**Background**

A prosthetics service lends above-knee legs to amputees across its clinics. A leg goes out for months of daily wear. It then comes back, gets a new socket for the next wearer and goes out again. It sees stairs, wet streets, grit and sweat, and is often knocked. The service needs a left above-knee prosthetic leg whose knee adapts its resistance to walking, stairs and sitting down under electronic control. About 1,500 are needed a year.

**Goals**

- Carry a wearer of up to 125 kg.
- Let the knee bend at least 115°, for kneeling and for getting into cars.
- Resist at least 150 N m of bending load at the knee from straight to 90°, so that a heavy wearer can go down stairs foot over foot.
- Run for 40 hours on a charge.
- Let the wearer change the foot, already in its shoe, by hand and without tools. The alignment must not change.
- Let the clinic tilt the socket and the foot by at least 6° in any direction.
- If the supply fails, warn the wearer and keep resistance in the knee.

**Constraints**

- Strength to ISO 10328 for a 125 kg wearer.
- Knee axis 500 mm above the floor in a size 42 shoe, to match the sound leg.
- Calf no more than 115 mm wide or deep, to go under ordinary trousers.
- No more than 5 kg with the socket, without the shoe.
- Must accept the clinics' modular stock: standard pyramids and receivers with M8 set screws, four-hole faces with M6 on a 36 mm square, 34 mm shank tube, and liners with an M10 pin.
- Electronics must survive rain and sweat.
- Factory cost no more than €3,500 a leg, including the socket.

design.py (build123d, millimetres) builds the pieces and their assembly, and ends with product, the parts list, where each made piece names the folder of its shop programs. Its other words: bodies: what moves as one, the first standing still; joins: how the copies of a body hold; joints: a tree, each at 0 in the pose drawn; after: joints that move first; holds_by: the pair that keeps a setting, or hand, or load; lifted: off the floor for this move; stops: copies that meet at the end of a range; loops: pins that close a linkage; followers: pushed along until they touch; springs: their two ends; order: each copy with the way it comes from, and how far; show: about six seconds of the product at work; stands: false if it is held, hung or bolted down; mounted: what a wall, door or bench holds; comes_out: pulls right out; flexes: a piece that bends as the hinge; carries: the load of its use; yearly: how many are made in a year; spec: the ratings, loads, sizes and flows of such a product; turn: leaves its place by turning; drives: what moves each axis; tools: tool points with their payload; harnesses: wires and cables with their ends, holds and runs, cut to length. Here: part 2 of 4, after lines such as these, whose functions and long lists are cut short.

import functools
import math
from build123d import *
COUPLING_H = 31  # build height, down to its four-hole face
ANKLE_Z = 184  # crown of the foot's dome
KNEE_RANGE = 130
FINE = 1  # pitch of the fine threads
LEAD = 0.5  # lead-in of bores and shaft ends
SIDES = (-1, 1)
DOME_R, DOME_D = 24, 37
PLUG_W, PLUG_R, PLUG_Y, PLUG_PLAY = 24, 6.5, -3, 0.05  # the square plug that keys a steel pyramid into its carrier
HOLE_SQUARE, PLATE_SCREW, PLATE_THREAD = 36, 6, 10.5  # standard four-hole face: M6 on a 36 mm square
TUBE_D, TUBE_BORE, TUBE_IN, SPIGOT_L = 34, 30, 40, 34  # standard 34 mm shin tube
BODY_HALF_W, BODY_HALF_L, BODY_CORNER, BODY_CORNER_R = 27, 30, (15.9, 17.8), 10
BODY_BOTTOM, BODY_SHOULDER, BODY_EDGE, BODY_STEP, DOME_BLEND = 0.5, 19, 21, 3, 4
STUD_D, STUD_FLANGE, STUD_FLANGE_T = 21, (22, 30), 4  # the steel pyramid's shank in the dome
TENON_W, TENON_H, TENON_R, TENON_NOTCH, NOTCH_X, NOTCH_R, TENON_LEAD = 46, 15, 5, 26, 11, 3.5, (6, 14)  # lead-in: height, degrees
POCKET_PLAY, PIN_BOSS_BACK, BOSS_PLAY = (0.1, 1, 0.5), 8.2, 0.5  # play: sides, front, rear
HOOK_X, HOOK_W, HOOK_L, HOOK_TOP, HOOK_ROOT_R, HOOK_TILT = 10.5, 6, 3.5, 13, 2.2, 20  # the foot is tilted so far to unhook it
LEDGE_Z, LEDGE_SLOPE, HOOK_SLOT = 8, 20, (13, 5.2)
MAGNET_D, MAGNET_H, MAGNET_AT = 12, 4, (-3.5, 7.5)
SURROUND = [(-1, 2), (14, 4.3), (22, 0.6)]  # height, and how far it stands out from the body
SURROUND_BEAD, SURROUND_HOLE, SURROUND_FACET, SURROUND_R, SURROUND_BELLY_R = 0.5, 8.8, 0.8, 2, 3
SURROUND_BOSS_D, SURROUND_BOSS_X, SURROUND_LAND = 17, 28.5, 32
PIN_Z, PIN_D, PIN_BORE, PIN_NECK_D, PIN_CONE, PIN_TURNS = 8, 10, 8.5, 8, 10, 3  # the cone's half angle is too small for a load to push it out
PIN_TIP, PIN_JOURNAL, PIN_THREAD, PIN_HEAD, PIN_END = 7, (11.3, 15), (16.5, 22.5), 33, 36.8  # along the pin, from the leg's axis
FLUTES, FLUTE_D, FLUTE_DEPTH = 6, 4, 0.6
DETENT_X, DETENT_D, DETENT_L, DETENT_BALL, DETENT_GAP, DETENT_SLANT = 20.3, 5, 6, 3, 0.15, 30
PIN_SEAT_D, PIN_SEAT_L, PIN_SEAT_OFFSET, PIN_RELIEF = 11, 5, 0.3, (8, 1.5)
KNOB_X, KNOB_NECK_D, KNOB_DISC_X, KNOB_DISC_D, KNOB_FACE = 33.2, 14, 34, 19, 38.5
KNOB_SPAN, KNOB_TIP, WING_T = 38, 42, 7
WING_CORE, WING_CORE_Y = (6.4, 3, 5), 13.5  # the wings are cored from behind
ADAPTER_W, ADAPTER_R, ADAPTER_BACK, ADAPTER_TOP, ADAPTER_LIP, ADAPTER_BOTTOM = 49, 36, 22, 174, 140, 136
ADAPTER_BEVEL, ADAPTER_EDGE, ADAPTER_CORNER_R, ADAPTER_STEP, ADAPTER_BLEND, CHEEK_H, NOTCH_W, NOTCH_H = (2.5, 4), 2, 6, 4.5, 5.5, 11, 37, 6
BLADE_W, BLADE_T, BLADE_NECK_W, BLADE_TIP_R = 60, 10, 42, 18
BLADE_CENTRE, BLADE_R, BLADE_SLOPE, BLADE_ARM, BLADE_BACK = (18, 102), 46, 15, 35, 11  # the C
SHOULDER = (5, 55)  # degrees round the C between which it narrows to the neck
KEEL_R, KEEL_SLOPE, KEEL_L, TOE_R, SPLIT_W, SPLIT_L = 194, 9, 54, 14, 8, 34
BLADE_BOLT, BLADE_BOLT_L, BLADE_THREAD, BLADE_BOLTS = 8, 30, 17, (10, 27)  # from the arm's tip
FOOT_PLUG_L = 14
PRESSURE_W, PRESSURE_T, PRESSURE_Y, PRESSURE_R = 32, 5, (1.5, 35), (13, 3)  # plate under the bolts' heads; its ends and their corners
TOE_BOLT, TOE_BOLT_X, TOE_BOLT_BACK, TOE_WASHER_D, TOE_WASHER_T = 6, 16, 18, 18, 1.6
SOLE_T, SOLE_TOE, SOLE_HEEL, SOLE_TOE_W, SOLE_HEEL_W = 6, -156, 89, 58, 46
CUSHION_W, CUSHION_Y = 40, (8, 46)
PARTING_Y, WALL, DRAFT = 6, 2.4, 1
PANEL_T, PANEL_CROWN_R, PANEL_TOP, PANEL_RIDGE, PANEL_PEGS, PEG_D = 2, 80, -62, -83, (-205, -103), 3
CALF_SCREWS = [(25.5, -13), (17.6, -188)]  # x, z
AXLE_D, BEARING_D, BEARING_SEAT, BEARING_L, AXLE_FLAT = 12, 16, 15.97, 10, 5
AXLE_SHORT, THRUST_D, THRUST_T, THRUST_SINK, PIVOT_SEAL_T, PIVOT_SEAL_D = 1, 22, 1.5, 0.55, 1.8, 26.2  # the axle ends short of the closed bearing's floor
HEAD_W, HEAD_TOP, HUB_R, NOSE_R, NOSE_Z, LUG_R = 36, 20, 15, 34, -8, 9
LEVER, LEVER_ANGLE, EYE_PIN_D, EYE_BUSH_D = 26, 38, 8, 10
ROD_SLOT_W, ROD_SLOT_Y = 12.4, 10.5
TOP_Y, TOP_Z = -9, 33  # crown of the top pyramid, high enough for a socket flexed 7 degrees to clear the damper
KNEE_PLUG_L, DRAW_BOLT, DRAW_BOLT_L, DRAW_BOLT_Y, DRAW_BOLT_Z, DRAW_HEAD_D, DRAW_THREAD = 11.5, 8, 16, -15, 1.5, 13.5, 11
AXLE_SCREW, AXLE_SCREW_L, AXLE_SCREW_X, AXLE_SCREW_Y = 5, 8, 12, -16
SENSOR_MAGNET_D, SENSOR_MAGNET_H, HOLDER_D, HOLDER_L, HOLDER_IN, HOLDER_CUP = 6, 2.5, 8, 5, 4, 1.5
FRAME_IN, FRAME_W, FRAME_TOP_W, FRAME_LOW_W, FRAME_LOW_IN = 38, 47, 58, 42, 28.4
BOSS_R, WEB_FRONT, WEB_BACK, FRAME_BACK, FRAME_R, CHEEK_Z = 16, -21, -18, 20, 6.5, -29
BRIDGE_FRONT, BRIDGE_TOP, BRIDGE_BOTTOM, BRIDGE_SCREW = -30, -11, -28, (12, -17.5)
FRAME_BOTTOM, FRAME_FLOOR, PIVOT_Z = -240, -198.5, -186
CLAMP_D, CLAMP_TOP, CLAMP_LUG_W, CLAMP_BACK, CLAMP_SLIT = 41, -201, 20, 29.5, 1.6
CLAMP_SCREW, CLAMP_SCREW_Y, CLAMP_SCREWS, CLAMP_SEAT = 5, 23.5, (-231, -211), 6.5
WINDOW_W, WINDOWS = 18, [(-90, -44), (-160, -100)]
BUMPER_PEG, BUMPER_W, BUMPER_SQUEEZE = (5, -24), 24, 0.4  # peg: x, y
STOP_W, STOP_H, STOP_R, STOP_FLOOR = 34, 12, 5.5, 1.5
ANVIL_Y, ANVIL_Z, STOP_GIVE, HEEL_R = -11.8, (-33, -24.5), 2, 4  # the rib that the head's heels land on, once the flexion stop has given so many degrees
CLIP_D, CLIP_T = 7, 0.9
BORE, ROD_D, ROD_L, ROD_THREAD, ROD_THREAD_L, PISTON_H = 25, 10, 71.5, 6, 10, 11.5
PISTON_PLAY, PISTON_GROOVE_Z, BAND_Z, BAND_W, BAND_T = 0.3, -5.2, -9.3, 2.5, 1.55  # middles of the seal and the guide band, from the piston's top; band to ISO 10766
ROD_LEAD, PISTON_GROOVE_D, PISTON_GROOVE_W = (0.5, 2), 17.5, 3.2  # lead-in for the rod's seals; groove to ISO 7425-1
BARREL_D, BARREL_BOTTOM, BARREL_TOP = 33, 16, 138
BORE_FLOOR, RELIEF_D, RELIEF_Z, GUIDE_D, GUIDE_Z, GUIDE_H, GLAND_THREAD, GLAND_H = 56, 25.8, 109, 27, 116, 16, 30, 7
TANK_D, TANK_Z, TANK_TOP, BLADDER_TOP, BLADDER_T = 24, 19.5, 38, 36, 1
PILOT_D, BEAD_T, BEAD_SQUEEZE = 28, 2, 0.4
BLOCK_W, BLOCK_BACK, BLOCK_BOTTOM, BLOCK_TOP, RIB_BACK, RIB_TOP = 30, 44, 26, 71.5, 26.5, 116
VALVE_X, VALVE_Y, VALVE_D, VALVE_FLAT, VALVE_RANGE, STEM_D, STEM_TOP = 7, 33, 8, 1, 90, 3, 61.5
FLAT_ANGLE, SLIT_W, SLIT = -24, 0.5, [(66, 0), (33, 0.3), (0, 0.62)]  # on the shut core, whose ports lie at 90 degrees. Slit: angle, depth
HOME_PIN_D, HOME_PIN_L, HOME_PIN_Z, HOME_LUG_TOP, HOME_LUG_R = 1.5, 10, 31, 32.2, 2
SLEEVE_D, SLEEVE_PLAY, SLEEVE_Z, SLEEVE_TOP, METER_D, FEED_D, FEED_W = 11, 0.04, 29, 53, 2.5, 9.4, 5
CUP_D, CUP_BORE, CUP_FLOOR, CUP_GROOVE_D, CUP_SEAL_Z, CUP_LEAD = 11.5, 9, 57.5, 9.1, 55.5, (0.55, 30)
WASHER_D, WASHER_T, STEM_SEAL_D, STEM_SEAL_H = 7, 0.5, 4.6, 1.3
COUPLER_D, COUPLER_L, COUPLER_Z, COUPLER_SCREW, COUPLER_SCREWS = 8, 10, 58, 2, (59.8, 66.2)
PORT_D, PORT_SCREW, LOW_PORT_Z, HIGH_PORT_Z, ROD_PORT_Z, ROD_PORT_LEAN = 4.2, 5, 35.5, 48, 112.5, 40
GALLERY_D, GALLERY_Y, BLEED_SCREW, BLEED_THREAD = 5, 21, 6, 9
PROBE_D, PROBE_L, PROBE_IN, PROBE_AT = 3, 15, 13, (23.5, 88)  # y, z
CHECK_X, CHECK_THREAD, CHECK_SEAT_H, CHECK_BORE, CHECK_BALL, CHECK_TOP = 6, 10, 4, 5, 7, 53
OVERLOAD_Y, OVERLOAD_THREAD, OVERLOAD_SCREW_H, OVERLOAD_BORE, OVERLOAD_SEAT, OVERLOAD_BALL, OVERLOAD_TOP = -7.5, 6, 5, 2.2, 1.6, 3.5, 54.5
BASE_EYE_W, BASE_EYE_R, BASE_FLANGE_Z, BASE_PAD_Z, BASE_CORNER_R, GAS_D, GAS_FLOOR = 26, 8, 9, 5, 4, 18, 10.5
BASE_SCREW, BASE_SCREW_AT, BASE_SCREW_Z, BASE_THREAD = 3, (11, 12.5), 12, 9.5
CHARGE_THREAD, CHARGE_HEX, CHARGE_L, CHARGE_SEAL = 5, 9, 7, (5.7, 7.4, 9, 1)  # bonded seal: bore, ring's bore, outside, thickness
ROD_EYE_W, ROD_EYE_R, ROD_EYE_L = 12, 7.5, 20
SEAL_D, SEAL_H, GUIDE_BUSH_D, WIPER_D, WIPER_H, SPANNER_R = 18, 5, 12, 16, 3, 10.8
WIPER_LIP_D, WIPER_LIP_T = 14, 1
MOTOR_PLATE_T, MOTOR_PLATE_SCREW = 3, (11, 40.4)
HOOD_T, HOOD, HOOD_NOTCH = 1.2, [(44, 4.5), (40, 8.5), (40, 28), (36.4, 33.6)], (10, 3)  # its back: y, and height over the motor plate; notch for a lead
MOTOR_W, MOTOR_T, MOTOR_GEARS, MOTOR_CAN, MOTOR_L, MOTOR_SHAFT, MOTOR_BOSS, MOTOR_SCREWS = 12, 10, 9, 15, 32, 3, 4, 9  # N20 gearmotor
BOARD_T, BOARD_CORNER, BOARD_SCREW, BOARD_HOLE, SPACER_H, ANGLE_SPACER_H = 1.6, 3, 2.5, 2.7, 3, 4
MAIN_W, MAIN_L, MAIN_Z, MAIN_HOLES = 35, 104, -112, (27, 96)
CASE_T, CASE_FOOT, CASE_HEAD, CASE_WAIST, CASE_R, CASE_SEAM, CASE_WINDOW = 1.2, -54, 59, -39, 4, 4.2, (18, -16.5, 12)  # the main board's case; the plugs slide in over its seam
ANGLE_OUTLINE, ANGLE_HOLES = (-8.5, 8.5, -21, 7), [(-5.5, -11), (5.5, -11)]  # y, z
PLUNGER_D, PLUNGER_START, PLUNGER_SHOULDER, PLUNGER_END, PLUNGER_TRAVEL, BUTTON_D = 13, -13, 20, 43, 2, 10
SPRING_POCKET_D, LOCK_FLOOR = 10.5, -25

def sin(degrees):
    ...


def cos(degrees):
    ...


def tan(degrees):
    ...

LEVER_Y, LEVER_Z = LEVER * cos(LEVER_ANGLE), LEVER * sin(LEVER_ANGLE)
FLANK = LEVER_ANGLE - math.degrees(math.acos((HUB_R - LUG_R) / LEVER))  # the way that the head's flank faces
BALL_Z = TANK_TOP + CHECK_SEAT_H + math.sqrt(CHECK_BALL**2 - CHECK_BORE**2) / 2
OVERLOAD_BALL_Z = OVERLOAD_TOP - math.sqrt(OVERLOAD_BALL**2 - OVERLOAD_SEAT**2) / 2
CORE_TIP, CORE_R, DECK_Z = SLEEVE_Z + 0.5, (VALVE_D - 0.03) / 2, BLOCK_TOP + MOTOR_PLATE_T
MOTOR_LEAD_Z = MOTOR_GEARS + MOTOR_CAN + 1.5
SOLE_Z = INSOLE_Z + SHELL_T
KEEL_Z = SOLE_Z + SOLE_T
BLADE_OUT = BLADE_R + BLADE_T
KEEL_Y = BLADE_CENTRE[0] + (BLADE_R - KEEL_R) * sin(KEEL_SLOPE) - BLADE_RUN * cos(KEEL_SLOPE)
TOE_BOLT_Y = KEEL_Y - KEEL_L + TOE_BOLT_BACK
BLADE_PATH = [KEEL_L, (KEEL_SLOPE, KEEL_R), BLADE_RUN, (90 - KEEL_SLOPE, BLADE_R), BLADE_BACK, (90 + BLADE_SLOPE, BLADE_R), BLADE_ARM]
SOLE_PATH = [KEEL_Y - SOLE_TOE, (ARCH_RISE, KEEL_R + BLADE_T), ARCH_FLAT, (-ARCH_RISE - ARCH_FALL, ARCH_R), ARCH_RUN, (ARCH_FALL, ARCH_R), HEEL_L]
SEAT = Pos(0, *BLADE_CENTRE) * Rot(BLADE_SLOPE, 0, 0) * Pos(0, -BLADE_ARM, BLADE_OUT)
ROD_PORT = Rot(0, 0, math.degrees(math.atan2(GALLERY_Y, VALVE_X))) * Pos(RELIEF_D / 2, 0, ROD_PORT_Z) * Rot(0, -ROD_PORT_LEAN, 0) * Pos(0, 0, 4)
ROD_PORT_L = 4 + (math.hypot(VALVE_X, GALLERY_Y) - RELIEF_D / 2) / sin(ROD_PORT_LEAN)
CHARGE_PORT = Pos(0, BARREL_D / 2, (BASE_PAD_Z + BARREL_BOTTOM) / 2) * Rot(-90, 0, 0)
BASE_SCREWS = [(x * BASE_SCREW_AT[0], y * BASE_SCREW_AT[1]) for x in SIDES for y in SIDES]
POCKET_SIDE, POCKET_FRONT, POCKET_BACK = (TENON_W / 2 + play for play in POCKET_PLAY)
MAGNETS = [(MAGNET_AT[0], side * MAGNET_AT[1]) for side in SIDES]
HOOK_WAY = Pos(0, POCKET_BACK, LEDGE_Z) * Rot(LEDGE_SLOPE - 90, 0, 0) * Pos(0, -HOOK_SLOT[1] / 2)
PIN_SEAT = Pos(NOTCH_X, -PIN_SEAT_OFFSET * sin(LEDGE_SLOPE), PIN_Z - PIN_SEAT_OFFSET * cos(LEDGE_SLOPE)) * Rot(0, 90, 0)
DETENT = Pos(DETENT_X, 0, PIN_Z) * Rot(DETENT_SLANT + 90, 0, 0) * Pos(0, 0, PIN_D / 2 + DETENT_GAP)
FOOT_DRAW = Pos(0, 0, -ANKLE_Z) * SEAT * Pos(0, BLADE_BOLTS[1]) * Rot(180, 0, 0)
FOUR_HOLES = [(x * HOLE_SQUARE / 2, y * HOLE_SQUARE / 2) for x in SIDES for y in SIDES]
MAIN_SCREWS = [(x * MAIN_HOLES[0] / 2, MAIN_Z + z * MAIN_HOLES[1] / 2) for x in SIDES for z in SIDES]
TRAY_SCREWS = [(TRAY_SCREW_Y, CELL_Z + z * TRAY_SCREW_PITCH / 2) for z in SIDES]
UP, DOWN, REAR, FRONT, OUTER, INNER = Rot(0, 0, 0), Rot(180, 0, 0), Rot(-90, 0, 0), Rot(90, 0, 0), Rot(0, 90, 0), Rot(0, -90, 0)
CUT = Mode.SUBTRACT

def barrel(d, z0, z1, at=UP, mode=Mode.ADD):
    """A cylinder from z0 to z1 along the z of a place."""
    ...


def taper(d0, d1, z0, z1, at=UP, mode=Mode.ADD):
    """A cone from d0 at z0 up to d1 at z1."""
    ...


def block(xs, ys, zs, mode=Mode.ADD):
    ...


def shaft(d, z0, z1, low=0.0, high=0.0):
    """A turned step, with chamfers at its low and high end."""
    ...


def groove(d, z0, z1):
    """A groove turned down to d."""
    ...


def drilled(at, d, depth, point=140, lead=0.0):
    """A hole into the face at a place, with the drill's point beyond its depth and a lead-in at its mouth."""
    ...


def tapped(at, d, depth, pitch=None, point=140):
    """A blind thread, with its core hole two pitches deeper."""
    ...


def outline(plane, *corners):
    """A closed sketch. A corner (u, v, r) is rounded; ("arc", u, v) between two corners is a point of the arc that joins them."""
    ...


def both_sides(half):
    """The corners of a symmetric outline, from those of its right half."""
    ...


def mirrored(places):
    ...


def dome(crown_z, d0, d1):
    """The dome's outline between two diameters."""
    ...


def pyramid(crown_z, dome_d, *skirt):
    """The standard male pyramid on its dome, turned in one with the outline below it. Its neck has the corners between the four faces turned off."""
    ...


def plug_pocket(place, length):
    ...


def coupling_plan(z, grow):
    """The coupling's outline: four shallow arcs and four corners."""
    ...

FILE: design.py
def tenon_plan():
    """The lower half, notched for the pin's boss, with two hooks behind."""
    w, notch, r, half = TENON_W / 2, TENON_NOTCH / 2, TENON_R, HOOK_W / 2
    lip = [corner for x in (HOOK_X, -HOOK_X) for corner in ((x + half, w, HOOK_ROOT_R), (x + half, w + HOOK_L), (x - half, w + HOOK_L), (x - half, w, HOOK_ROOT_R))]
    return outline(Plane.XY, (-w, -w, r), (w, -w, r), (w, -notch, r - 0.5), (NOTCH_X, -notch, NOTCH_R), (NOTCH_X, notch, NOTCH_R), (w, notch, r - 0.5), (w, w, r), *lip, (-w, w, r))


def pocket_plan():
    """Its walls only guide the tenon, and leave it room to swing in."""
    w, r, x, front = POCKET_SIDE, TENON_R, NOTCH_X + BOSS_PLAY, BOSS_PLAY - TENON_NOTCH / 2
    boss = [(w, front, NOTCH_R), (x, front, NOTCH_R), (x, PIN_BOSS_BACK, 2), (w, PIN_BOSS_BACK, NOTCH_R)]
    return outline(Plane.XY, (-w, -POCKET_FRONT, r), (w, -POCKET_FRONT, r), *boss, (w, POCKET_BACK, r), (-w, POCKET_BACK, r))


def flange_plan(grow=0.0):
    x, y = (size / 2 + grow for size in STUD_FLANGE)
    return outline(Plane.XY.offset(TENON_H), *both_sides([(x, -y, PLUG_R + grow), (x, y, PLUG_R + grow)]))


def hook_slots():
    with BuildSketch(Plane(HOOK_WAY)) as slots:
        with GridLocations(2 * HOOK_X, 0, 2, 1):
            SlotOverall(*HOOK_SLOT)
    return slots.sketch


def make_coupling_pyramid():
    """Bonded into the dome from below. The set screws draw its flange against the roof, and the flange's flats key it."""
    r, low, high = STUD_D / 2 - PLUG_PLAY / 2, TENON_H + 0.1, TENON_H + STUD_FLANGE_T
    with BuildPart() as stud:
        pyramid(COUPLING_H, 2 * r, (r, high, 0.4), (STUD_FLANGE[1], high), (STUD_FLANGE[1], low), (0, low))
        extrude(flange_plan(-PLUG_PLAY), 30, dir=(0, 0, 1), mode=Mode.INTERSECT)
    return stud.part


def make_coupling_upper():
    seat = TENON_H + STUD_FLANGE_T
    *cap, foot = dome(COUPLING_H, STUD_D, DOME_D)
    with BuildPart() as half:
        revolve(outline(Plane.XZ, *cap, (*foot, DOME_BLEND), (35, BODY_EDGE), (35, BODY_BOTTOM), (STUD_D / 2, BODY_BOTTOM)), Axis.Z)
        extrude(coupling_plan(0, 0), 50, both=True, mode=Mode.INTERSECT)
        extrude(coupling_plan(BODY_SHOULDER, 1) - coupling_plan(BODY_SHOULDER, -BODY_STEP), 5, dir=(0, 0, 1), mode=CUT)
        extrude(pocket_plan(), TENON_H, dir=(0, 0, 1), mode=CUT)
        chamfer(half.faces().sort_by(Axis.Z)[0].inner_wires()[0].edges(), 0.3)
        extrude(flange_plan(), STUD_FLANGE_T, dir=(0, 0, 1), mode=CUT)
        taper(STUD_D + 0.8, STUD_D, seat, seat + 0.4, mode=CUT)
        extrude(hook_slots(), 12, both=True, mode=CUT)
        barrel(PIN_BORE, 0, BODY_HALF_W, Pos(0, 0, PIN_Z) * OUTER, CUT)
        barrel(PIN_D, PIN_JOURNAL[1], BODY_HALF_W, Pos(0, 0, PIN_Z) * OUTER, CUT)
        barrel(DETENT_D, -2, 2 * DETENT_L, DETENT, CUT)
    return half.part


def make_coupling_lower():
    """Hooked in heel first and swung up to the roof. At push-off it bears on the roof in front and hangs on its hooks; at heel strike it hangs on the pin."""
    (lead, angle), w = TENON_LEAD, TENON_W / 2
    ledge = [(y, LEDGE_Z + (y - POCKET_BACK) * tan(LEDGE_SLOPE)) for y in (w, w + HOOK_L + 1)]
    with BuildPart() as half:
        with BuildSketch(Plane.XY.offset(TENON_H - lead)) as waist:
            with Locations((0, TENON_R)):
                RectangleRounded(TENON_W, TENON_W + 2 * TENON_R, TENON_R)
        extrude(amount=lead, taper=angle)
        extrude(waist.sketch, lead - TENON_H)
        extrude(tenon_plan(), TENON_H, dir=(0, 0, 1), mode=Mode.INTERSECT)
        extrude(outline(Plane.YZ, *ledge, (ledge[1][0], 0), (w, 0)), w, both=True, mode=CUT)
        block((-w, w), (w, w + HOOK_L), (HOOK_TOP, TENON_H), CUT)
        for x, y in FOUR_HOLES:
            tapped(Pos(x, y) * DOWN, PLATE_SCREW, PLATE_THREAD)
        for x, y in MAGNETS:
            drilled(Pos(x, y, TENON_H), MAGNET_D + 0.1, MAGNET_H + 0.1, 180)
        drilled(PIN_SEAT, PIN_SEAT_D, PIN_SEAT_L, 180, 0.3)
        drilled(PIN_SEAT, PIN_RELIEF[0], PIN_SEAT_L + PIN_RELIEF[1], 180)
    return half.part


def cone_d(x):
    """The diameter of the pin's cone, along the pin."""
    return PIN_BORE - 0.05 - 2 * (PIN_JOURNAL[0] - x) * tan(PIN_CONE)


def make_pin_seat():
    with BuildPart() as seat:
        shaft(PIN_SEAT_D - 0.04, -PIN_SEAT_L, 0, low=0.3)
        taper(*(cone_d(NOTCH_X + z) + 2 * PIN_SEAT_OFFSET for z in (-PIN_SEAT_L, 0)), -PIN_SEAT_L, 0, mode=CUT)
    return seat.part


def flute_centres():
    r = (PIN_D + FLUTE_D) / 2 - FLUTE_DEPTH
    return [(r * cos(angle), r * sin(angle)) for angle in range(DETENT_SLANT, 360, 360 // FLUTES)]


def make_locking_pin():
    """A cone, the journal that takes its side load, and a thread with flutes for the detent. It can go a millimetre past home, to take up tolerance and wear."""
    with BuildPart() as pin:
        shaft(PIN_D, *PIN_THREAD, low=1)
        for x, y in flute_centres():
            barrel(FLUTE_D, *PIN_THREAD, Pos(x, y), CUT)
        taper(cone_d(PIN_TIP), cone_d(PIN_JOURNAL[0]), PIN_TIP, PIN_JOURNAL[0])
        barrel(cone_d(PIN_JOURNAL[0]), *PIN_JOURNAL)
        barrel(PIN_NECK_D, PIN_JOURNAL[1], PIN_HEAD)
        shaft(PIN_D, PIN_HEAD, PIN_END, high=LEAD)  # knurled under the knob
        chamfer(pin.faces().sort_by(Axis.Z)[0].edges(), 0.4)
    return pin.part


def wing_outline():
    """Two rounded lobes, waisted where they leave the hub."""
    tip = KNOB_SPAN / 2
    return outline(Plane.YZ, *both_sides([(tip, KNOB_DISC_X), (tip - 0.6, KNOB_TIP, 4.5), (tip - 8, KNOB_TIP, 5), (7.5, KNOB_FACE - 0.5)]))


def make_wing_knob():
    with BuildPart() as knob:
        with BuildSketch(Plane.XY.offset(KNOB_DISC_X)):
            RectangleRounded(WING_T, KNOB_SPAN - 0.1, 1.5)
        extrude(amount=KNOB_TIP - KNOB_DISC_X + 1, taper=3)
        extrude(wing_outline(), WING_T, both=True, mode=Mode.INTERSECT)
        neck, disc = KNOB_NECK_D / 2, KNOB_DISC_D / 2
        revolve(outline(Plane.XZ, (0, KNOB_X), (neck - 0.1, KNOB_X), (neck, KNOB_DISC_X), (disc, KNOB_DISC_X), (disc - 0.3, KNOB_FACE - 0.7, 1.2), (3, KNOB_FACE), (0, KNOB_FACE)), Axis.Z)
        with BuildSketch(Plane.XY.offset(KNOB_DISC_X)):
            with Locations(*((0, side * WING_CORE_Y) for side in SIDES)):
                SlotOverall(*WING_CORE[:2], rotation=90)
        extrude(amount=WING_CORE[2], taper=3, mode=CUT)
        add(make_locking_pin(), mode=CUT)
    return knob.part


def surround_facet(x, y):
    """The flat that runs out upward on one of the surround's lower corners."""
    (low, foot), (high, belly), _ = ((z, BODY_CORNER_R + grow) for z, grow in SURROUND)
    plane = Plane((x * BODY_CORNER[0], y * BODY_CORNER[1], 0), x_dir=(x, y, 0), z_dir=(y, -x, 0)).offset(-10)
    return Solid.extrude(outline(plane, (foot - SURROUND_FACET, low), (belly + 0.1, high), (belly + 5, high), (belly + 5, low - 1), (foot - SURROUND_FACET, low - 1)).face(), plane.z_dir * 20)


@functools.cache
def surround_forms():
    outer = Solid.make_loft([coupling_plan(*row).wire() for row in SURROUND], ruled=True)
    outer = outer.fillet(SURROUND_BELLY_R, outer.edges().filter_by_position(Axis.Z, SURROUND[1][0] - 0.1, SURROUND[1][0] + 0.1))
    outer = outer.fillet(SURROUND_R, outer.faces().sort_by(Axis.Z)[-1].edges()).cut(*(surround_facet(x, y) for x in SIDES for y in SIDES))
    rows = [(SURROUND[0][0] - 1, 0.6), (0, -SURROUND_BEAD), (BODY_BOTTOM + 0.2, 0.2), (BODY_SHOULDER, 0)]
    room = Solid.make_loft([coupling_plan(*row).wire() for row in rows], ruled=True)
    mouth = Solid.make_loft([coupling_plan(z, grow - BODY_STEP).wire() for z, grow in ((BODY_SHOULDER - 1, 0.3), (SURROUND[-1][0] + 1, 0.15))], ruled=True)
    boss = Solid.make_cone(SURROUND_BOSS_D / 2, KNOB_NECK_D / 2, SURROUND_LAND - SURROUND_BOSS_X, Plane((SURROUND_BOSS_X, 0, PIN_Z), z_dir=(1, 0, 0)))
    return outer.fuse(boss), room.fuse(mouth)


def make_surround():
    """Its boss closes in behind the pin's thread, and keeps the pin from being lost."""
    outer, room = surround_forms()
    with BuildPart() as ring:
        add(outer)
        add(room, mode=CUT)
        barrel(SURROUND_HOLE, 0, 40, Pos(0, 0, PIN_Z) * OUTER, CUT)
    return ring.part


# Foot

def arm_plan(plane, grow, length):
    """The spring's upper arm, seen square to the adapter's seat."""
    half = BLADE_NECK_W / 2 + grow
    return outline(plane, *both_sides([(half, -grow, BLADE_TIP_R + grow), (half, length)]))


def adapter_shoulders():
    """The step round the back of the dome."""
    foot = DOME_D / 2 + 1
    return outline(Plane.XY, (-50, 0), (-foot, 0, ADAPTER_BLEND), ("arc", 0, foot), (foot, 0, ADAPTER_BLEND), (50, 0), (50, 50), (-50, 50))


def adapter_plan():
    """Round in front, with blended corners."""
    half = ADAPTER_W / 2
    return outline(Plane.XY, *both_sides([(half, -math.sqrt(ADAPTER_R**2 - half**2), ADAPTER_CORNER_R), (half, ADAPTER_BACK, ADAPTER_EDGE)]), ("arc", 0, -ADAPTER_R))


def make_foot_adapter():
    top, lip, bottom = (z - ANKLE_Z for z in (ADAPTER_TOP, ADAPTER_LIP, ADAPTER_BOTTOM))
    (inset, drop), seat, half = ADAPTER_BEVEL, Pos(0, 0, -ANKLE_Z) * SEAT, ADAPTER_W / 2
    with BuildPart() as adapter:
        revolve(outline(Plane.XZ, (0, top), (ADAPTER_R - inset, top), (ADAPTER_R, top - drop), (ADAPTER_R, lip + drop), (ADAPTER_R - inset, lip), (ADAPTER_R - inset, bottom), (0, bottom)), Axis.Z)
        sides = both_sides([(half, bottom), (half, top - ADAPTER_EDGE), (half - 2 * ADAPTER_EDGE, top + ADAPTER_EDGE)])
        extrude(outline(Plane.XZ.offset(-ADAPTER_BACK), *sides), 2 * ADAPTER_R, dir=(0, -1, 0), mode=Mode.INTERSECT)
        extrude(adapter_plan(), bottom - 1, dir=(0, 0, 1), mode=Mode.INTERSECT)
        extrude(Pos(0, 0, top) * adapter_shoulders(), ADAPTER_STEP, dir=(0, 0, -1), mode=CUT)
        down = -Plane(seat).z_dir
        extrude(arm_plan(Plane(seat), 0.3, 70), 40, dir=down, mode=CUT)
        extrude(arm_plan(Plane(seat).offset(-CHEEK_H), 15, 70), 40, dir=down, mode=CUT)
        extrude(outline(Plane(seat).offset(-NOTCH_H), *both_sides([(NOTCH_W / 2, -15), (NOTCH_W / 2, 20)])), 10, dir=down, mode=CUT)  # leaves an ear at each side
        plug_pocket(Pos(0, 0, top), FOOT_PLUG_L)
        tapped(seat * Pos(0, BLADE_BOLTS[0]) * DOWN, BLADE_BOLT, BLADE_THREAD)
        drilled(FOOT_DRAW, BLADE_BOLT + 0.5, BLADE_BOLT)
    return adapter.part


def strip(y, z, t, path):
    """Side view of a leaf whose underside starts level at y, z."""
    under, over, heading = [(y, z)], [(y, z + t)], 0
    for step in path:
        if isinstance(step, tuple):
            turn, r = step[0], step[1] + t if step[0] > 0 else -step[1]
            cy, cz = y - r * sin(heading), z + r * cos(heading)
            for side, radius in ((under, r), (over, r - t)):
                side.append(("arc", cy + radius * sin(heading + turn / 2), cz - radius * cos(heading + turn / 2)))
            heading += turn
            y, z = cy + r * sin(heading), cz - r * cos(heading)
        else:
            y, z = y + step * cos(heading), z + step * sin(heading)
        under.append((y, z))
        over.append((y - t * sin(heading), z + t * cos(heading)))
    return outline(Plane.YZ, *under, *reversed(over))


def blade_side():
    return strip(KEEL_Y - KEEL_L, KEEL_Z, BLADE_T, BLADE_PATH)


def sole_side():
    return strip(SOLE_TOE, SOLE_Z, SOLE_T, SOLE_PATH)


def shoulder(angle):
    """The spring's half width at an angle round the C, upward from its rearmost point."""
    share = min(max((angle - SHOULDER[0]) / (SHOULDER[1] - SHOULDER[0]), 0), 1)
    return BLADE_W / 2 - (BLADE_W - BLADE_NECK_W) / 4 * (1 - cos(180 * share))


def make_main_spring():
    toe, centre = KEEL_Y - KEEL_L, Pos(0, *BLADE_CENTRE)

    def across(angle):
        return outline(Plane(centre * Rot(angle, 0, 0)), *both_sides([(shoulder(angle), BLADE_R), (shoulder(angle), BLADE_OUT)]))

    with BuildPart() as spring:
        extrude(strip(toe, KEEL_Z, BLADE_T, [*BLADE_PATH[:5], (SHOULDER[0], BLADE_R)]), BLADE_W / 2, both=True)
        fillet(spring.edges().filter_by(Axis.Z).group_by(Axis.Y)[0], TOE_R)
        loft([across(SHOULDER[0] + k * (SHOULDER[1] - SHOULDER[0]) / 8) for k in range(9)])
        revolve(across(SHOULDER[1]), Axis(centre.position, (1, 0, 0)), 90 + BLADE_SLOPE - SHOULDER[1])
        extrude(arm_plan(Plane(SEAT), 0, BLADE_ARM), BLADE_T, dir=-Plane(SEAT).z_dir)
        with BuildSketch(Plane.XY.offset(KEEL_Z)):
            with Locations((0, toe)):
                SlotOverall(2 * SPLIT_L, SPLIT_W, rotation=90)
        extrude(amount=30, mode=CUT)
        for y in BLADE_BOLTS:
            drilled(SEAT * Pos(0, y), BLADE_BOLT + 0.5, BLADE_T)
        for side in SIDES:
            drilled(Pos(side * TOE_BOLT_X, TOE_BOLT_Y, KEEL_Z + BLADE_T), TOE_BOLT + 0.6, BLADE_T)
    return spring.part


def pressure_plan():
    return outline(Plane.XY, *both_sides([(PRESSURE_W / 2, y, r) for y, r in zip(PRESSURE_Y, PRESSURE_R)]))


def make_pressure_plate():
    """Spreads the pull of both bolts over the laminate."""
    with BuildPart() as plate:
        extrude(pressure_plan(), PRESSURE_T, dir=(0, 0, 1))
        for y in BLADE_BOLTS:
            barrel(BLADE_BOLT + 0.5, 0, PRESSURE_T, Pos(0, y), CUT)
    return plate.part


def sole_plan(grow=0.0):
    toe, heel = SOLE_TOE_W / 2 + grow, SOLE_HEEL_W / 2 + grow
    return outline(Plane.XY, *both_sides([(toe - 3, SOLE_TOE - grow, 25 + grow), (toe, TOE_BOLT_Y, 100), (heel, -30, 100), (heel, SOLE_HEEL + grow, 22 + grow)]))


def make_sole_spring():
    with BuildPart() as spring:
        extrude(sole_side(), SOLE_TOE_W, both=True)
        extrude(sole_plan(), 60, both=True, mode=Mode.INTERSECT)
        for side in SIDES:
            drilled(Pos(side * TOE_BOLT_X, TOE_BOLT_Y, SOLE_Z) * DOWN, TOE_BOLT + 0.6, SOLE_T, lead=3.4)
    return spring.part


def make_heel_cushion():
    front, back = CUSHION_Y
    wedge = outline(Plane.YZ, (front, 20), (back, 20), ("arc", back - 2, 34), (back, 48), (front, 38))
    with BuildPart() as cushion:
        extrude((wedge - blade_side() - sole_side()).faces().sort_by(SortBy.AREA)[-1], CUSHION_W / 2, both=True)
    return cushion.part


# Knee

def head_side():
    """The knee head from the side: nose, hub, and the lever's lug with its flat heel."""
    facing = 180 + KNEE_RANGE + STOP_GIVE

    def on_lug(angle):
        return LEVER_Y + LUG_R * cos(angle), LEVER_Z + LUG_R * sin(angle)

    def on_heel(out):
        return -ANVIL_Y * cos(facing) - out * sin(facing), -ANVIL_Y * sin(facing) + out * cos(facing)

    def on_nose(z):
        return -math.sqrt(NOSE_R**2 - z * z), z

    root = 180 - math.degrees(math.asin((HEAD_TOP - LEVER_Z) / LUG_R))
    return outline(Plane.YZ, on_nose(HEAD_TOP), ("arc", -NOSE_R, 0), (*on_nose(NOSE_Z), 2), (-math.sqrt(HUB_R**2 - NOSE_Z**2), NOSE_Z, 5.5), ("arc", 0, -HUB_R),
                   (HUB_R * cos(FLANK), HUB_R * sin(FLANK)), (*on_heel((HUB_R + ANVIL_Y * cos(FLANK - facing)) / sin(FLANK - facing)), 8),
                   (*on_heel(LEVER * sin(LEVER_ANGLE - facing) + LUG_R), HEEL_R), on_lug(facing + 90), ("arc", *on_lug(90)), (*on_lug(root), 5.2))


def make_knee_head():
    with BuildPart() as head:
        extrude(head_side(), HEAD_W / 2, both=True)
        block((-ROD_SLOT_W / 2, ROD_SLOT_W / 2), (ROD_SLOT_Y, 40), (-30, 30), CUT)
        for way in (OUTER, INNER):
            drilled(way * Pos(0, 0, HEAD_W / 2), PIVOT_SEAL_D, THRUST_SINK, 180)  # seat of the thrust washer and the seal round it
            drilled(way * Pos(0, 0, HEAD_W / 2 - THRUST_SINK), AXLE_D, HEAD_W / 2, 180, LEAD)
            drilled(Pos(0, LEVER_Y, LEVER_Z) * way * Pos(0, 0, HEAD_W / 2), EYE_PIN_D - 0.02, HEAD_W / 2, 180, LEAD)
        plug_pocket(Pos(0, TOP_Y, HEAD_TOP), KNEE_PLUG_L)
        barrel(DRAW_BOLT + 0.5, DRAW_BOLT_Z, HEAD_TOP, Pos(0, DRAW_BOLT_Y), CUT)
        barrel(DRAW_HEAD_D, -HUB_R, DRAW_BOLT_Z, Pos(0, DRAW_BOLT_Y), CUT)
        barrel(AXLE_SCREW, 0, NOSE_R, Pos(AXLE_SCREW_X, 0) * FRONT, CUT)
        barrel(AXLE_SCREW + 1, -AXLE_SCREW_Y, NOSE_R, Pos(AXLE_SCREW_X, 0) * FRONT, CUT)
    return head.part


def make_axle():
    half = FRAME_TOP_W / 2
    with BuildPart() as axle:
        shaft(AXLE_D - 0.01, AXLE_SHORT - half, half, LEAD, LEAD)
        drilled(Pos(0, 0, half), HOLDER_D, HOLDER_IN, 180)
        block((-AXLE_D, AXLE_D), (-AXLE_D, -AXLE_FLAT), (-AXLE_SCREW_X - 4, -AXLE_SCREW_X + 4), CUT)
    return axle.part


def make_magnet_holder():
    """Keeps the encoder's magnet out of the steel axle, which would short its field."""
    with BuildPart() as holder:
        shaft(HOLDER_D - 0.05, 0, HOLDER_L, low=0.3)
        drilled(Pos(0, 0, HOLDER_L), SENSOR_MAGNET_D + 0.1, HOLDER_CUP, 180)
    return holder.part


def frame_side():
    """The frame from the side: bearing boss, bridge, straight web and clamp lugs."""
    r, flare = FRAME_R + 2, WEB_FRONT - BRIDGE_FRONT
    return outline(Plane.YZ, (WEB_FRONT, FRAME_BOTTOM), (CLAMP_BACK, FRAME_BOTTOM, 3), (CLAMP_BACK, CLAMP_TOP - 3, 4), (FRAME_BACK, FRAME_FLOOR - 1, r), (FRAME_BACK, -80, 30),
                   (BOSS_R, -58, 30), (BOSS_R, 0), ("arc", 0, BOSS_R), (BOSS_R * cos(140), BOSS_R * sin(140)), (BRIDGE_FRONT, (BOSS_R - BRIDGE_FRONT * cos(140)) / sin(140)),
                   (BRIDGE_FRONT, BRIDGE_BOTTOM, 4), (WEB_FRONT, BRIDGE_BOTTOM - 2 * flare, 20))


def frame_front():
    top, middle, low = FRAME_TOP_W / 2, FRAME_W / 2, FRAME_LOW_W / 2
    return outline(Plane.XZ, *both_sides([(low, FRAME_BOTTOM), (low, PIVOT_Z + 9, 10), (middle, PIVOT_Z + 15, 10), (middle, CHEEK_Z - 9, 10), (top, CHEEK_Z, 4), (top, BOSS_R + 1)]))


def frame_pocket():
    wide, narrow = FRAME_IN / 2, FRAME_LOW_IN / 2
    return outline(Plane.XZ.offset(-WEB_BACK), *both_sides([(narrow, FRAME_FLOOR, FRAME_R - 0.3), (narrow, PIVOT_Z + 5), (wide, PIVOT_Z + 11, FRAME_R), (wide, 40)]))


def anvil_plan():
    """The rib across the channel, blended into both cheeks."""
    (low, high), wide, run = ANVIL_Z, FRAME_IN / 2, FRAME_R + 1
    return outline(Plane.XZ.offset(-WEB_BACK), *both_sides([(wide, low, FRAME_R), (wide, low - run), (wide + 1, low - run), (wide + 1, high + run), (wide, high + run), (wide, high, FRAME_R)]))


def clamp_plan():
    half, r = CLAMP_LUG_W / 2, CLAMP_D / 2
    root = math.sqrt(r * r - half * half)
    return outline(Plane.XY, (-half, root, FRAME_R + 2), ("arc", 0, -r), (half, root, FRAME_R + 2), (half, 50), (-half, 50))

def make_frame():
    with BuildPart() as frame:
        extrude(frame_side(), FRAME_TOP_W / 2, both=True)
        extrude(frame_front(), 40, both=True, mode=Mode.INTERSECT)
        with BuildSketch(Plane.XY.offset(FRAME_BOTTOM)):
            Rectangle(70, 70)
            add(clamp_plan(), mode=CUT)
        extrude(amount=CLAMP_TOP - FRAME_BOTTOM, mode=CUT)
        extrude(frame_pocket(), 60, dir=(0, 1, 0), mode=CUT)
        extrude(anvil_plan(), ANVIL_Y - WEB_BACK, dir=(0, 1, 0))
        block((-FRAME_IN / 2, FRAME_IN / 2), (BRIDGE_FRONT, 0), (NOSE_Z - BUMPER_SQUEEZE, BOSS_R), CUT)  # mouth; the nose lands on its floor once the bumper is squeezed
        block((-BUMPER_W / 2 - 1, BUMPER_W / 2 + 1), (BRIDGE_FRONT, 0), (BRIDGE_TOP, BOSS_R), CUT)
        with BuildSketch(Plane.YZ):
            for low, high in WINDOWS:
                with Locations((0, (low + high) / 2)):
                    SlotOverall(high - low, WINDOW_W, rotation=90)
        extrude(amount=FRAME_W, both=True, mode=CUT)
        # Clamp for the standard 34 mm tube
        drilled(Pos(0, 0, FRAME_BOTTOM) * DOWN, TUBE_D + 0.05, TUBE_IN, 180, 0.8)
        barrel(TUBE_BORE - 6, FRAME_BOTTOM, FRAME_FLOOR + 2, mode=CUT)
        block((-CLAMP_SLIT / 2, CLAMP_SLIT / 2), (0, 40), (FRAME_BOTTOM, FRAME_FLOOR), CUT)
        for z in CLAMP_SCREWS:
            place = Pos(0, CLAMP_SCREW_Y, z) * OUTER
            barrel(CLAMP_SCREW, -FRAME_W, 0, place, CUT)
            barrel(CLAMP_SCREW + 0.5, 0, FRAME_W, place, CUT)
            barrel(9, CLAMP_SEAT, FRAME_W, place, CUT)
        for way in (OUTER, INNER):
            drilled(way * Pos(0, 0, FRAME_TOP_W / 2), BEARING_SEAT, BEARING_L, 180, LEAD)
            drilled(Pos(0, 0, PIVOT_Z) * way * Pos(0, 0, FRAME_LOW_W / 2), EYE_PIN_D, FRAME_LOW_W / 2, 180, 0.3)
        for x, y in mirrored([BUMPER_PEG]):
            drilled(Pos(x, y, BRIDGE_TOP), PEG_D + 0.2, PEG_D + 0.5)
        for x, z in mirrored([BRIDGE_SCREW]):
            barrel(3, BRIDGE_FRONT, WEB_BACK, Pos(x, 0, z) * REAR, CUT)
        for x, z in MAIN_SCREWS:
            barrel(BOARD_SCREW, WEB_FRONT, WEB_BACK, Pos(x, 0, z) * REAR, CUT)
        for place in calf_seats():
            tapped(place, 3, 7)
        for y, z in ANGLE_HOLES:
            tapped(Pos(-FRAME_TOP_W / 2, y, z) * INNER, BOARD_SCREW, 6)
        for y, z in TRAY_SCREWS:
            barrel(3, FRAME_IN / 2, FRAME_W / 2, Pos(0, y, z) * OUTER, CUT)
    return frame.part


def calf_seats():
    return [Pos(x, BOSS_R if z > BRIDGE_BOTTOM else FRAME_BACK, z) * REAR for x, z in mirrored(CALF_SCREWS)]


def make_extension_bumper():
    """A pad sunk in the bridge, which softens the landing of the head's nose."""
    with BuildPart() as bumper:
        with BuildSketch():
            RectangleRounded(BUMPER_W, WEB_BACK - BRIDGE_FRONT, 2)
        extrude(amount=NOSE_Z - BRIDGE_TOP, taper=3 * DRAFT)
        for side in SIDES:
            taper(PEG_D - 0.2, PEG_D, -PEG_D, 0, Pos(side * BUMPER_PEG[0], 0))
    return bumper.part


def make_flexion_stop():
    """Its face meets the head's flanks at full flexion, and softens their landing on the frame's rib. Built on the bridge, z rearward and y down."""
    x, z = BRIDGE_SCREW
    facing = FLANK - KNEE_RANGE
    rise = [(HUB_R - (z - y) * sin(facing)) / cos(facing) - WEB_BACK for y in (-STOP_H, STOP_H)]
    with BuildPart() as stop:
        with BuildSketch():
            RectangleRounded(STOP_W, STOP_H, STOP_R)
        extrude(amount=10, taper=DRAFT)
        extrude(outline(Plane.YZ, (-STOP_H, rise[0]), (STOP_H, rise[1]), (STOP_H, 12), (-STOP_H, 12)), STOP_W, both=True, mode=CUT)
        extrude(outline(Plane.XZ, *both_sides([(4.5, 3, 1), (5, 12)])), STOP_H, both=True, mode=CUT)  # clears the rod eye
        for side in SIDES:
            taper(3.3, 3.4, 0, STOP_FLOOR, Pos(side * x, 0), CUT)
            taper(6.1, 6.4, STOP_FLOOR, 10, Pos(side * x, 0), CUT)
    return stop.part


def make_damper_pin():
    seat = FRAME_LOW_W / 2 + 0.1
    with BuildPart() as pin:
        shaft(EYE_PIN_D - 0.03, -seat - 3, seat + 3, LEAD, LEAD)
        for side in SIDES:
            groove(CLIP_D, side * seat, side * (seat + CLIP_T + 0.1))
    return pin.part


# Damper

def damper_section():
    """The extruded section: barrel and valve block."""
    half, r = BLOCK_W / 2, BARREL_D / 2
    waist = math.sqrt(r * r - half * half)
    return outline(Plane.XY, *both_sides([(half, -r, BASE_CORNER_R), (half, -waist, 4), ("arc", r, 0), (half, waist, 4), (half, BLOCK_BACK, 1)]))


def make_damper_body():
    """Flexion: under the piston, inner valve, reservoir. Extension: over the piston, gallery, outer valve, reservoir. Each side refills through its check valve.
    The overload valve opens from under the piston into the reservoir."""
    with BuildPart() as body:
        extrude(Pos(0, 0, BARREL_BOTTOM) * damper_section(), RIB_TOP - BARREL_BOTTOM, dir=(0, 0, 1))
        block((-BLOCK_W, BLOCK_W), (BARREL_D / 2, 50), (BARREL_BOTTOM, BLOCK_BOTTOM), CUT)
        block((-BLOCK_W, BLOCK_W), (RIB_BACK, 50), (BLOCK_TOP, RIB_TOP), CUT)
        barrel(BARREL_D - 0.4, BARREL_BOTTOM, BARREL_TOP)
        drilled(Pos(0, 0, RELIEF_Z), BORE, RELIEF_Z - BORE_FLOOR, 180, (RELIEF_D - BORE) / 2)
        barrel(RELIEF_D, RELIEF_Z, GUIDE_Z, mode=CUT)  # the piston's seal passes the port untouched
        drilled(Pos(0, 0, GUIDE_Z + GUIDE_H - 3), GUIDE_D, GUIDE_H - 3, 180, 0.8)
        tapped(Pos(0, 0, BARREL_TOP), GLAND_THREAD, GLAND_H, FINE, 180)
        barrel(TANK_D, BARREL_BOTTOM, TANK_TOP, mode=CUT)
        drilled(Pos(0, 0, BARREL_BOTTOM) * DOWN, PILOT_D, TANK_Z - BARREL_BOTTOM, 180, 0.3)
        for x, y in BASE_SCREWS:
            tapped(Pos(x, y, BARREL_BOTTOM) * DOWN, BASE_SCREW, BASE_THREAD)
        for d, top in ((OVERLOAD_THREAD, TANK_TOP + OVERLOAD_SCREW_H + 2.5), (OVERLOAD_THREAD - FINE, OVERLOAD_TOP), (OVERLOAD_SEAT, BORE_FLOOR)):
            barrel(d, TANK_TOP, top, Pos(0, OVERLOAD_Y), CUT)
        for side in SIDES:
            x = side * VALVE_X
            drilled(Pos(x, VALVE_Y, BLOCK_TOP), SLEEVE_D, BLOCK_TOP - SLEEVE_Z, 180)
            barrel(CUP_D, SLEEVE_TOP - 0.3, BLOCK_TOP, Pos(x, VALVE_Y), CUT)  # the sleeve passes the seal's bore untouched
            taper(CUP_D, CUP_D + 2 * CUP_LEAD[0], BLOCK_TOP - CUP_LEAD[0] / tan(CUP_LEAD[1]), BLOCK_TOP, Pos(x, VALVE_Y), CUT)
            barrel(SLEEVE_D - 0.3, SLEEVE_Z - 0.6, SLEEVE_Z, Pos(x, VALVE_Y), CUT)
            for z, end in ((HIGH_PORT_Z, 0), (LOW_PORT_Z, 5)):
                drilled(Pos(x, BLOCK_BACK, z) * REAR, PORT_D, BLOCK_BACK - end)
                barrel(PORT_SCREW, VALVE_Y, BLOCK_BACK, Pos(x, 0, z) * REAR, CUT)
            barrel(CHECK_THREAD - FINE, TANK_TOP, CHECK_TOP, Pos(side * CHECK_X, 0), CUT)
            barrel(CHECK_THREAD, TANK_TOP, TANK_TOP + CHECK_SEAT_H + 2, Pos(side * CHECK_X, 0), CUT)
            tapped(Pos(side * MOTOR_PLATE_SCREW[0], MOTOR_PLATE_SCREW[1], BLOCK_TOP), 2.5, 6)
        barrel(CHECK_BORE, CHECK_TOP, BORE_FLOOR, Pos(-CHECK_X, 0), CUT)
        drilled(Pos(VALVE_X, GALLERY_Y, RIB_TOP), GALLERY_D, RIB_TOP - HIGH_PORT_Z + 0.4, 118)
        barrel(BLEED_SCREW, RIB_TOP - BLEED_THREAD, RIB_TOP, Pos(VALVE_X, GALLERY_Y), CUT)
        drilled(ROD_PORT, PORT_D, ROD_PORT_L, 118)
        drilled(Pos(-BLOCK_W / 2, *PROBE_AT) * INNER, PROBE_D + 0.1, PROBE_IN, 118)
    return body.part


def base_plan():
    return outline(Plane.XY.offset(BASE_FLANGE_Z), *both_sides([(BLOCK_W / 2, side * BARREL_D / 2, BASE_CORNER_R) for side in SIDES]))


def pad_plan():
    """The pad behind the eye, whose face is the seat of the gas filler's seal."""
    half = (BARREL_BOTTOM - BASE_PAD_Z) / 2
    return outline(Plane.XY.offset(BASE_PAD_Z), *both_sides([(BASE_EYE_W / 2, -BASE_EYE_R), (BASE_EYE_W / 2, BASE_EYE_R), (half, BASE_EYE_R, 3.2), (half, BARREL_D / 2)]))


def make_base_cap():
    """Four screws square its eye to the valve block and draw its flange home, which sets the squeeze of the bladder's bead."""
    nose = TANK_Z - BEAD_T + BEAD_SQUEEZE
    with BuildPart() as cap:
        extrude(base_plan(), BARREL_BOTTOM - BASE_FLANGE_Z, dir=(0, 0, 1))
        shaft(PILOT_D - 0.05, BARREL_BOTTOM, nose, high=0.3)
        shaft(TANK_D - 2 * BLADDER_T - 1, nose, TANK_Z, high=LEAD)  # keeps the bead from creeping inward
        extrude(outline(Plane.YZ, (-BASE_EYE_R, BASE_FLANGE_Z), (-BASE_EYE_R, 0), ("arc", 0, -BASE_EYE_R), (BASE_EYE_R, 0), (BASE_EYE_R, BASE_FLANGE_Z)), BASE_EYE_W / 2, both=True)
        extrude(pad_plan(), BASE_FLANGE_Z - BASE_PAD_Z, dir=(0, 0, 1))
        drilled(Pos(0, 0, TANK_Z), GAS_D, TANK_Z - GAS_FLOOR, 180, LEAD)  # gas room under the bladder
        tapped(CHARGE_PORT, CHARGE_THREAD, CHARGE_L + 3)
        for x, y in BASE_SCREWS:
            barrel(BASE_SCREW + 0.2, BASE_FLANGE_Z, BARREL_BOTTOM, Pos(x, y), CUT)
            barrel(2 * BASE_SCREW, BASE_FLANGE_Z, BASE_SCREW_Z, Pos(x, y), CUT)
        for way in (OUTER, INNER):
            drilled(way * Pos(0, 0, BASE_EYE_W / 2), EYE_BUSH_D, BASE_EYE_W / 2, 180, LEAD)
    return cap.part


def bladder_outside():
    r, flange = TANK_D / 2 - 0.4, PILOT_D / 2 - 0.4
    return [(flange, TANK_Z - BEAD_T), (flange, TANK_Z), (r, TANK_Z), (r - 0.4, BLADDER_TOP, 4), (0, BLADDER_TOP)]


def bladder_inside():
    r = TANK_D / 2 - 0.4 - BLADDER_T
    return [(0, BLADDER_TOP - BLADDER_T), (r - 0.4, BLADDER_TOP - BLADDER_T, 3), (r, TANK_Z - BEAD_T)]


def make_bladder():
    with BuildPart() as bladder:
        revolve(outline(Plane.XZ, *bladder_outside(), *bladder_inside()), Axis.Z)
    return bladder.part


def piston_grooves():
    """For the seal and for the guide band: diameter and both walls."""
    return [(d, z - w / 2, z + w / 2) for d, z, w in ((PISTON_GROOVE_D, PISTON_GROOVE_Z, PISTON_GROOVE_W), (BORE - 2 * BAND_T, BAND_Z, BAND_W + 0.1))]


def make_piston():
    """Only its ring and its guide band touch the bore."""
    with BuildPart() as piston:
        shaft(BORE - PISTON_PLAY, -PISTON_H, 0, 0.3, LEAD)
        for sizes in piston_grooves():
            groove(*sizes)
        barrel(ROD_THREAD, -PISTON_H, 0, mode=CUT)
    return piston.part


def make_piston_rod():
    with BuildPart() as rod:
        shaft(ROD_THREAD, -ROD_THREAD_L, ROD_L + ROD_THREAD_L, 0.8, 0.8)
        shaft(ROD_D - 0.03, 0, ROD_L - ROD_LEAD[1], low=0.1)
        taper(ROD_D - 0.03, ROD_D - 2 * ROD_LEAD[0], ROD_L - ROD_LEAD[1], ROD_L)
        groove(ROD_THREAD - 1.4, -1.5, 0)
        groove(ROD_THREAD - 1.4, ROD_L, ROD_L + 1.5)
    return rod.part


def make_rod_eye():
    with BuildPart() as eye:
        extrude(outline(Plane.YZ, (1.5 - ROD_EYE_R, -ROD_EYE_L, 1), (ROD_EYE_R - 1.5, -ROD_EYE_L, 1), (ROD_EYE_R, 0), ("arc", 0, ROD_EYE_R), (-ROD_EYE_R, 0)), ROD_EYE_W / 2, both=True)
        for way in (OUTER, INNER):
            drilled(way * Pos(0, 0, ROD_EYE_W / 2), EYE_BUSH_D, ROD_EYE_W / 2, 180, 0.3)
        tapped(Pos(0, 0, -ROD_EYE_L) * DOWN, ROD_THREAD, ROD_THREAD_L + 1.5, FINE, 180)
    return eye.part


def make_rod_guide():
    with BuildPart() as guide:
        shaft(GUIDE_D - 0.05, 0, GUIDE_H, 0.2, LEAD)
        groove(GUIDE_D - 3.1, 3, 5.6)
        drilled(DOWN, GUIDE_BUSH_D, GUIDE_H, 180, LEAD)
        drilled(Pos(0, 0, GUIDE_H), SEAL_D, SEAL_H + 1, 180, LEAD)
    return guide.part


def make_gland_nut():
    with BuildPart() as nut:
        shaft(GLAND_THREAD, 0, GLAND_H, 0.7, 0.7)
        barrel(ROD_D + 0.3, 0, GLAND_H, mode=CUT)
        drilled(Pos(0, 0, GLAND_H), WIPER_LIP_D, WIPER_LIP_T, 180, 0.3)
        drilled(Pos(0, 0, GLAND_H - WIPER_LIP_T), WIPER_D, WIPER_H, 180)  # the wiper snaps in behind the lip
        for side in SIDES:
            drilled(Pos(side * SPANNER_R, 0, GLAND_H), 2.5, 3)  # for a pin spanner
    return nut.part


def make_valve_sleeve():
    """A groove feeds each pair of opposed ports and the sleeve carries the core's stop pin, so it may stand at any angle.
    It slides in and is bonded and sealed with retaining compound, so that its honed bore keeps its size."""
    with BuildPart() as sleeve:
        shaft(SLEEVE_D - SLEEVE_PLAY, SLEEVE_Z, SLEEVE_TOP, low=0.4)
        drilled(Pos(0, 0, SLEEVE_TOP), VALVE_D, SLEEVE_TOP - SLEEVE_Z, 180, 0.3)
        for z, d in ((LOW_PORT_Z, PORT_D), (HIGH_PORT_Z, METER_D)):
            groove(FEED_D, z - FEED_W / 2, z + FEED_W / 2)
            barrel(d, -SLEEVE_D, SLEEVE_D, Pos(0, 0, z) * FRONT, CUT)
        barrel(HOME_PIN_D + 0.05, -SLEEVE_D, SLEEVE_D, Pos(0, 0, HOME_PIN_Z) * OUTER, CUT)
    return sleeve.part


def slit_plan(side):
    """A metering slit, whose floor sinks until it runs out in the flat."""
    start, middle, end = ((side * (CORE_R - depth) * cos(angle), side * (CORE_R - depth) * sin(angle)) for angle, depth in SLIT)
    return outline(Plane.XY.offset(HIGH_PORT_Z), start, ("arc", *middle), end, *((2 * x, 2 * y) for x, y in (end, start)))


def home_lug(side):
    """One of the two lugs at the core's tip, which meet the stop pin at both ends of the quarter turn."""
    near, far = HOME_PIN_D / 2, HOME_LUG_R * math.sqrt(2) - HOME_PIN_D / 2
    return outline(Plane.XY.offset(CORE_TIP), *((side * x, side * y) for x, y in ((far, near), (VALVE_D / 2 + 1, near), (VALVE_D / 2, VALVE_D / 2), (near, VALVE_D / 2 + 1), (near, far))))


def make_valve_core():
    """From 6 to 55 degrees two tapered slits meter the oil, for stance; beyond that two flats open the ports, for swing. The flats lead to the reservoir and drain both ends."""
    with BuildPart() as core:
        barrel(2 * CORE_R, CORE_TIP, HOME_LUG_TOP)
        extrude(home_lug(1) + home_lug(-1), HOME_LUG_TOP - CORE_TIP, dir=(0, 0, 1), mode=Mode.INTERSECT)
        barrel(2 * CORE_R, HOME_LUG_TOP, SLEEVE_TOP)
        revolve(outline(Plane.XZ, (CORE_R - 0.4, CORE_TIP), (CORE_R + 1, CORE_TIP), (CORE_R + 1, CORE_TIP + 1.4)), Axis.Z, mode=CUT)
        shaft(STEM_D - 0.02, SLEEVE_TOP, STEM_TOP, high=0.4)
        groove(VALVE_D - 3, LOW_PORT_Z - PORT_D / 2, LOW_PORT_Z + PORT_D / 2)
        for side in SIDES:
            with Locations(Rot(0, 0, FLAT_ANGLE)):
                block((side * (VALVE_D / 2 - VALVE_FLAT), side * VALVE_D), (-VALVE_D, VALVE_D), (SLEEVE_Z, SLEEVE_TOP), CUT)
            extrude(slit_plan(side), SLIT_W / 2, both=True, mode=CUT)
    return core.part


def make_valve_gland():
    """Seals the core's thin stem, takes its thrust and houses the coupler; the motor plate holds it down."""
    with BuildPart() as gland:
        shaft(CUP_D - 0.05, SLEEVE_TOP, BLOCK_TOP, low=0.4)
        groove(CUP_GROOVE_D, CUP_SEAL_Z - 1, CUP_SEAL_Z + 1)
        barrel(CUP_BORE, CUP_FLOOR, BLOCK_TOP, mode=CUT)
        for d, depth in ((WASHER_D + 1.5, WASHER_T), (STEM_SEAL_D, WASHER_T + STEM_SEAL_H), (STEM_D + 0.1, CUP_FLOOR - SLEEVE_TOP)):
            barrel(d, SLEEVE_TOP, SLEEVE_TOP + depth, mode=CUT)
        taper(STEM_SEAL_D + 0.4, STEM_SEAL_D, SLEEVE_TOP + WASHER_T, SLEEVE_TOP + WASHER_T + 0.2, mode=CUT)
        for z in COUPLER_SCREWS:
            barrel(COUPLER_SCREW + 1, 0, CUP_D, Pos(0, 0, z) * FRONT, CUT)
    return gland.part


def hollow_screw(d, height, bore):
    with BuildPart() as part:
        shaft(d, 0, height, 0.6, 0.6)
        barrel(bore, 0, height, mode=CUT)
        block((-0.5, 0.5), (-d, d), (0, 1), CUT)  # driver slot
    return part.part


def make_check_seat():
    return hollow_screw(CHECK_THREAD, CHECK_SEAT_H, CHECK_BORE)


def make_overload_screw():
    """Sets the overload valve's spring on the test bench."""
    return hollow_screw(OVERLOAD_THREAD, OVERLOAD_SCREW_H, OVERLOAD_BORE)


CHECK_SPRING = dict(wire=0.4, outer=6.4, active_coils=5, free_length=8.5, fitted_length=round(CHECK_TOP - BALL_Z - 2.1, 2))
OVERLOAD_SPRING = dict(wire=0.9, outer=4.5, active_coils=5, free_length=10.4, fitted_length=round(OVERLOAD_BALL_Z - 1.11 - TANK_TOP - OVERLOAD_SCREW_H, 2))
LOCK_SPRING = dict(wire=1, outer=10, active_coils=4, free_length=17, fitted_length=PLUNGER_START - LOCK_FLOOR)


def coil_spring(wire, outer, fitted_length, **_):
    return ring(outer - 2 * wire, outer, fitted_length)


def make_check_spring():
    return coil_spring(**CHECK_SPRING)


def make_overload_spring():
    return coil_spring(**OVERLOAD_SPRING)


def make_motor_plate():
    with BuildPart() as plate:
        extrude(outline(Plane.XY, *both_sides([(BLOCK_W / 2, RIB_BACK + 0.2, 1), (BLOCK_W / 2, BLOCK_BACK, 1)])), MOTOR_PLATE_T, dir=(0, 0, 1))
        for side in SIDES:
            barrel(MOTOR_BOSS + 0.1, 0, MOTOR_PLATE_T, Pos(side * VALVE_X, VALVE_Y), CUT)
            barrel(2.8, 0, MOTOR_PLATE_T, Pos(side * MOTOR_PLATE_SCREW[0], MOTOR_PLATE_SCREW[1]), CUT)
        for place in motor_screws():
            drilled(place, 1.7, MOTOR_PLATE_T, lead=0.7)
    return plate.part


def hood_body(wall=0.0):
    """The servo hood's outside, or the room in it, which is open to the front and below."""
    front, foot, half, slope = RIB_BACK - bool(wall), -bool(wall), BLOCK_W / 2 - wall, tan(DRAFT)
    back = [(y - wall * share, z - wall * drop) for (y, z), share, drop in zip(HOOD, (1, 1, 1, 0.55), (0.4, 0.4, 0.3, 1))]
    side = outline(Plane.YZ.offset(-BLOCK_W), (front, foot), (back[0][0], foot), *back, (front, back[-1][1] + (back[-1][0] - front) * slope))
    plan = outline(Plane.XY.offset(-2), *both_sides([(half + 2 * slope, RIB_BACK - 2), (half - 20 * slope, RIB_BACK + 20)]))
    return (Solid.extrude(side.face(), (2 * BLOCK_W, 0, 0)) & Solid.extrude(plan.face(), (0, 0, 40))).solid()


def servo_hood_forms():
    deep, high = HOOD_NOTCH
    notch = outline(Plane.YZ.offset(-BLOCK_W / 2), *((RIB_BACK + y, MOTOR_LEAD_Z + k * high) for y, k in ((-1, -0.6), (deep, -0.5), (deep, 0.5), (-1, 0.6))))
    return hood_body(), hood_body(HOOD_T).fuse(Solid.extrude(notch.face(), (BLOCK_W, 0, 0)))


def make_servo_hood():
    """Shuts both gearmotors in against the damper's back. It is bedded in silicone, which also fills the notches round their leads."""
    outer, room = servo_hood_forms()
    with BuildPart() as hood:
        add(outer)
        add(room, mode=CUT)
    return hood.part


def motor_screws():
    return [Pos(side * VALVE_X + k * MOTOR_SCREWS / 2, VALVE_Y) * DOWN for side in SIDES for k in SIDES]


# Electronics

def make_main_board():
    with BuildPart() as board:
        with BuildSketch():
            RectangleRounded(MAIN_W, MAIN_L, BOARD_CORNER)
            with GridLocations(*MAIN_HOLES, 2, 2):
                Circle(BOARD_HOLE / 2, mode=CUT)
        extrude(amount=BOARD_T)
    return board.part


def make_angle_board():
    x0, x1, y0, y1 = ANGLE_OUTLINE
    with BuildPart() as board:
        with BuildSketch():
            with Locations(((x0 + x1) / 2, (y0 + y1) / 2)):
                RectangleRounded(x1 - x0, y1 - y0, BOARD_CORNER)
            with Locations(*ANGLE_HOLES):
                Circle(BOARD_HOLE / 2, mode=CUT)
        extrude(amount=BOARD_T)
    return board.part


def case_plan(wall=0.0):
    """The main board's case at its seam; it narrows at its foot, with the shin cover."""
    wide, narrow = FRAME_W / 2 - wall, MAIN_W / 2 + 1.6 - wall
    return outline(Plane.XY.offset(CASE_SEAM), *both_sides([(narrow, CASE_FOOT + wall, CASE_R - wall), (wide, CASE_WAIST, 10), (wide, CASE_HEAD - wall, CASE_R - wall)]))
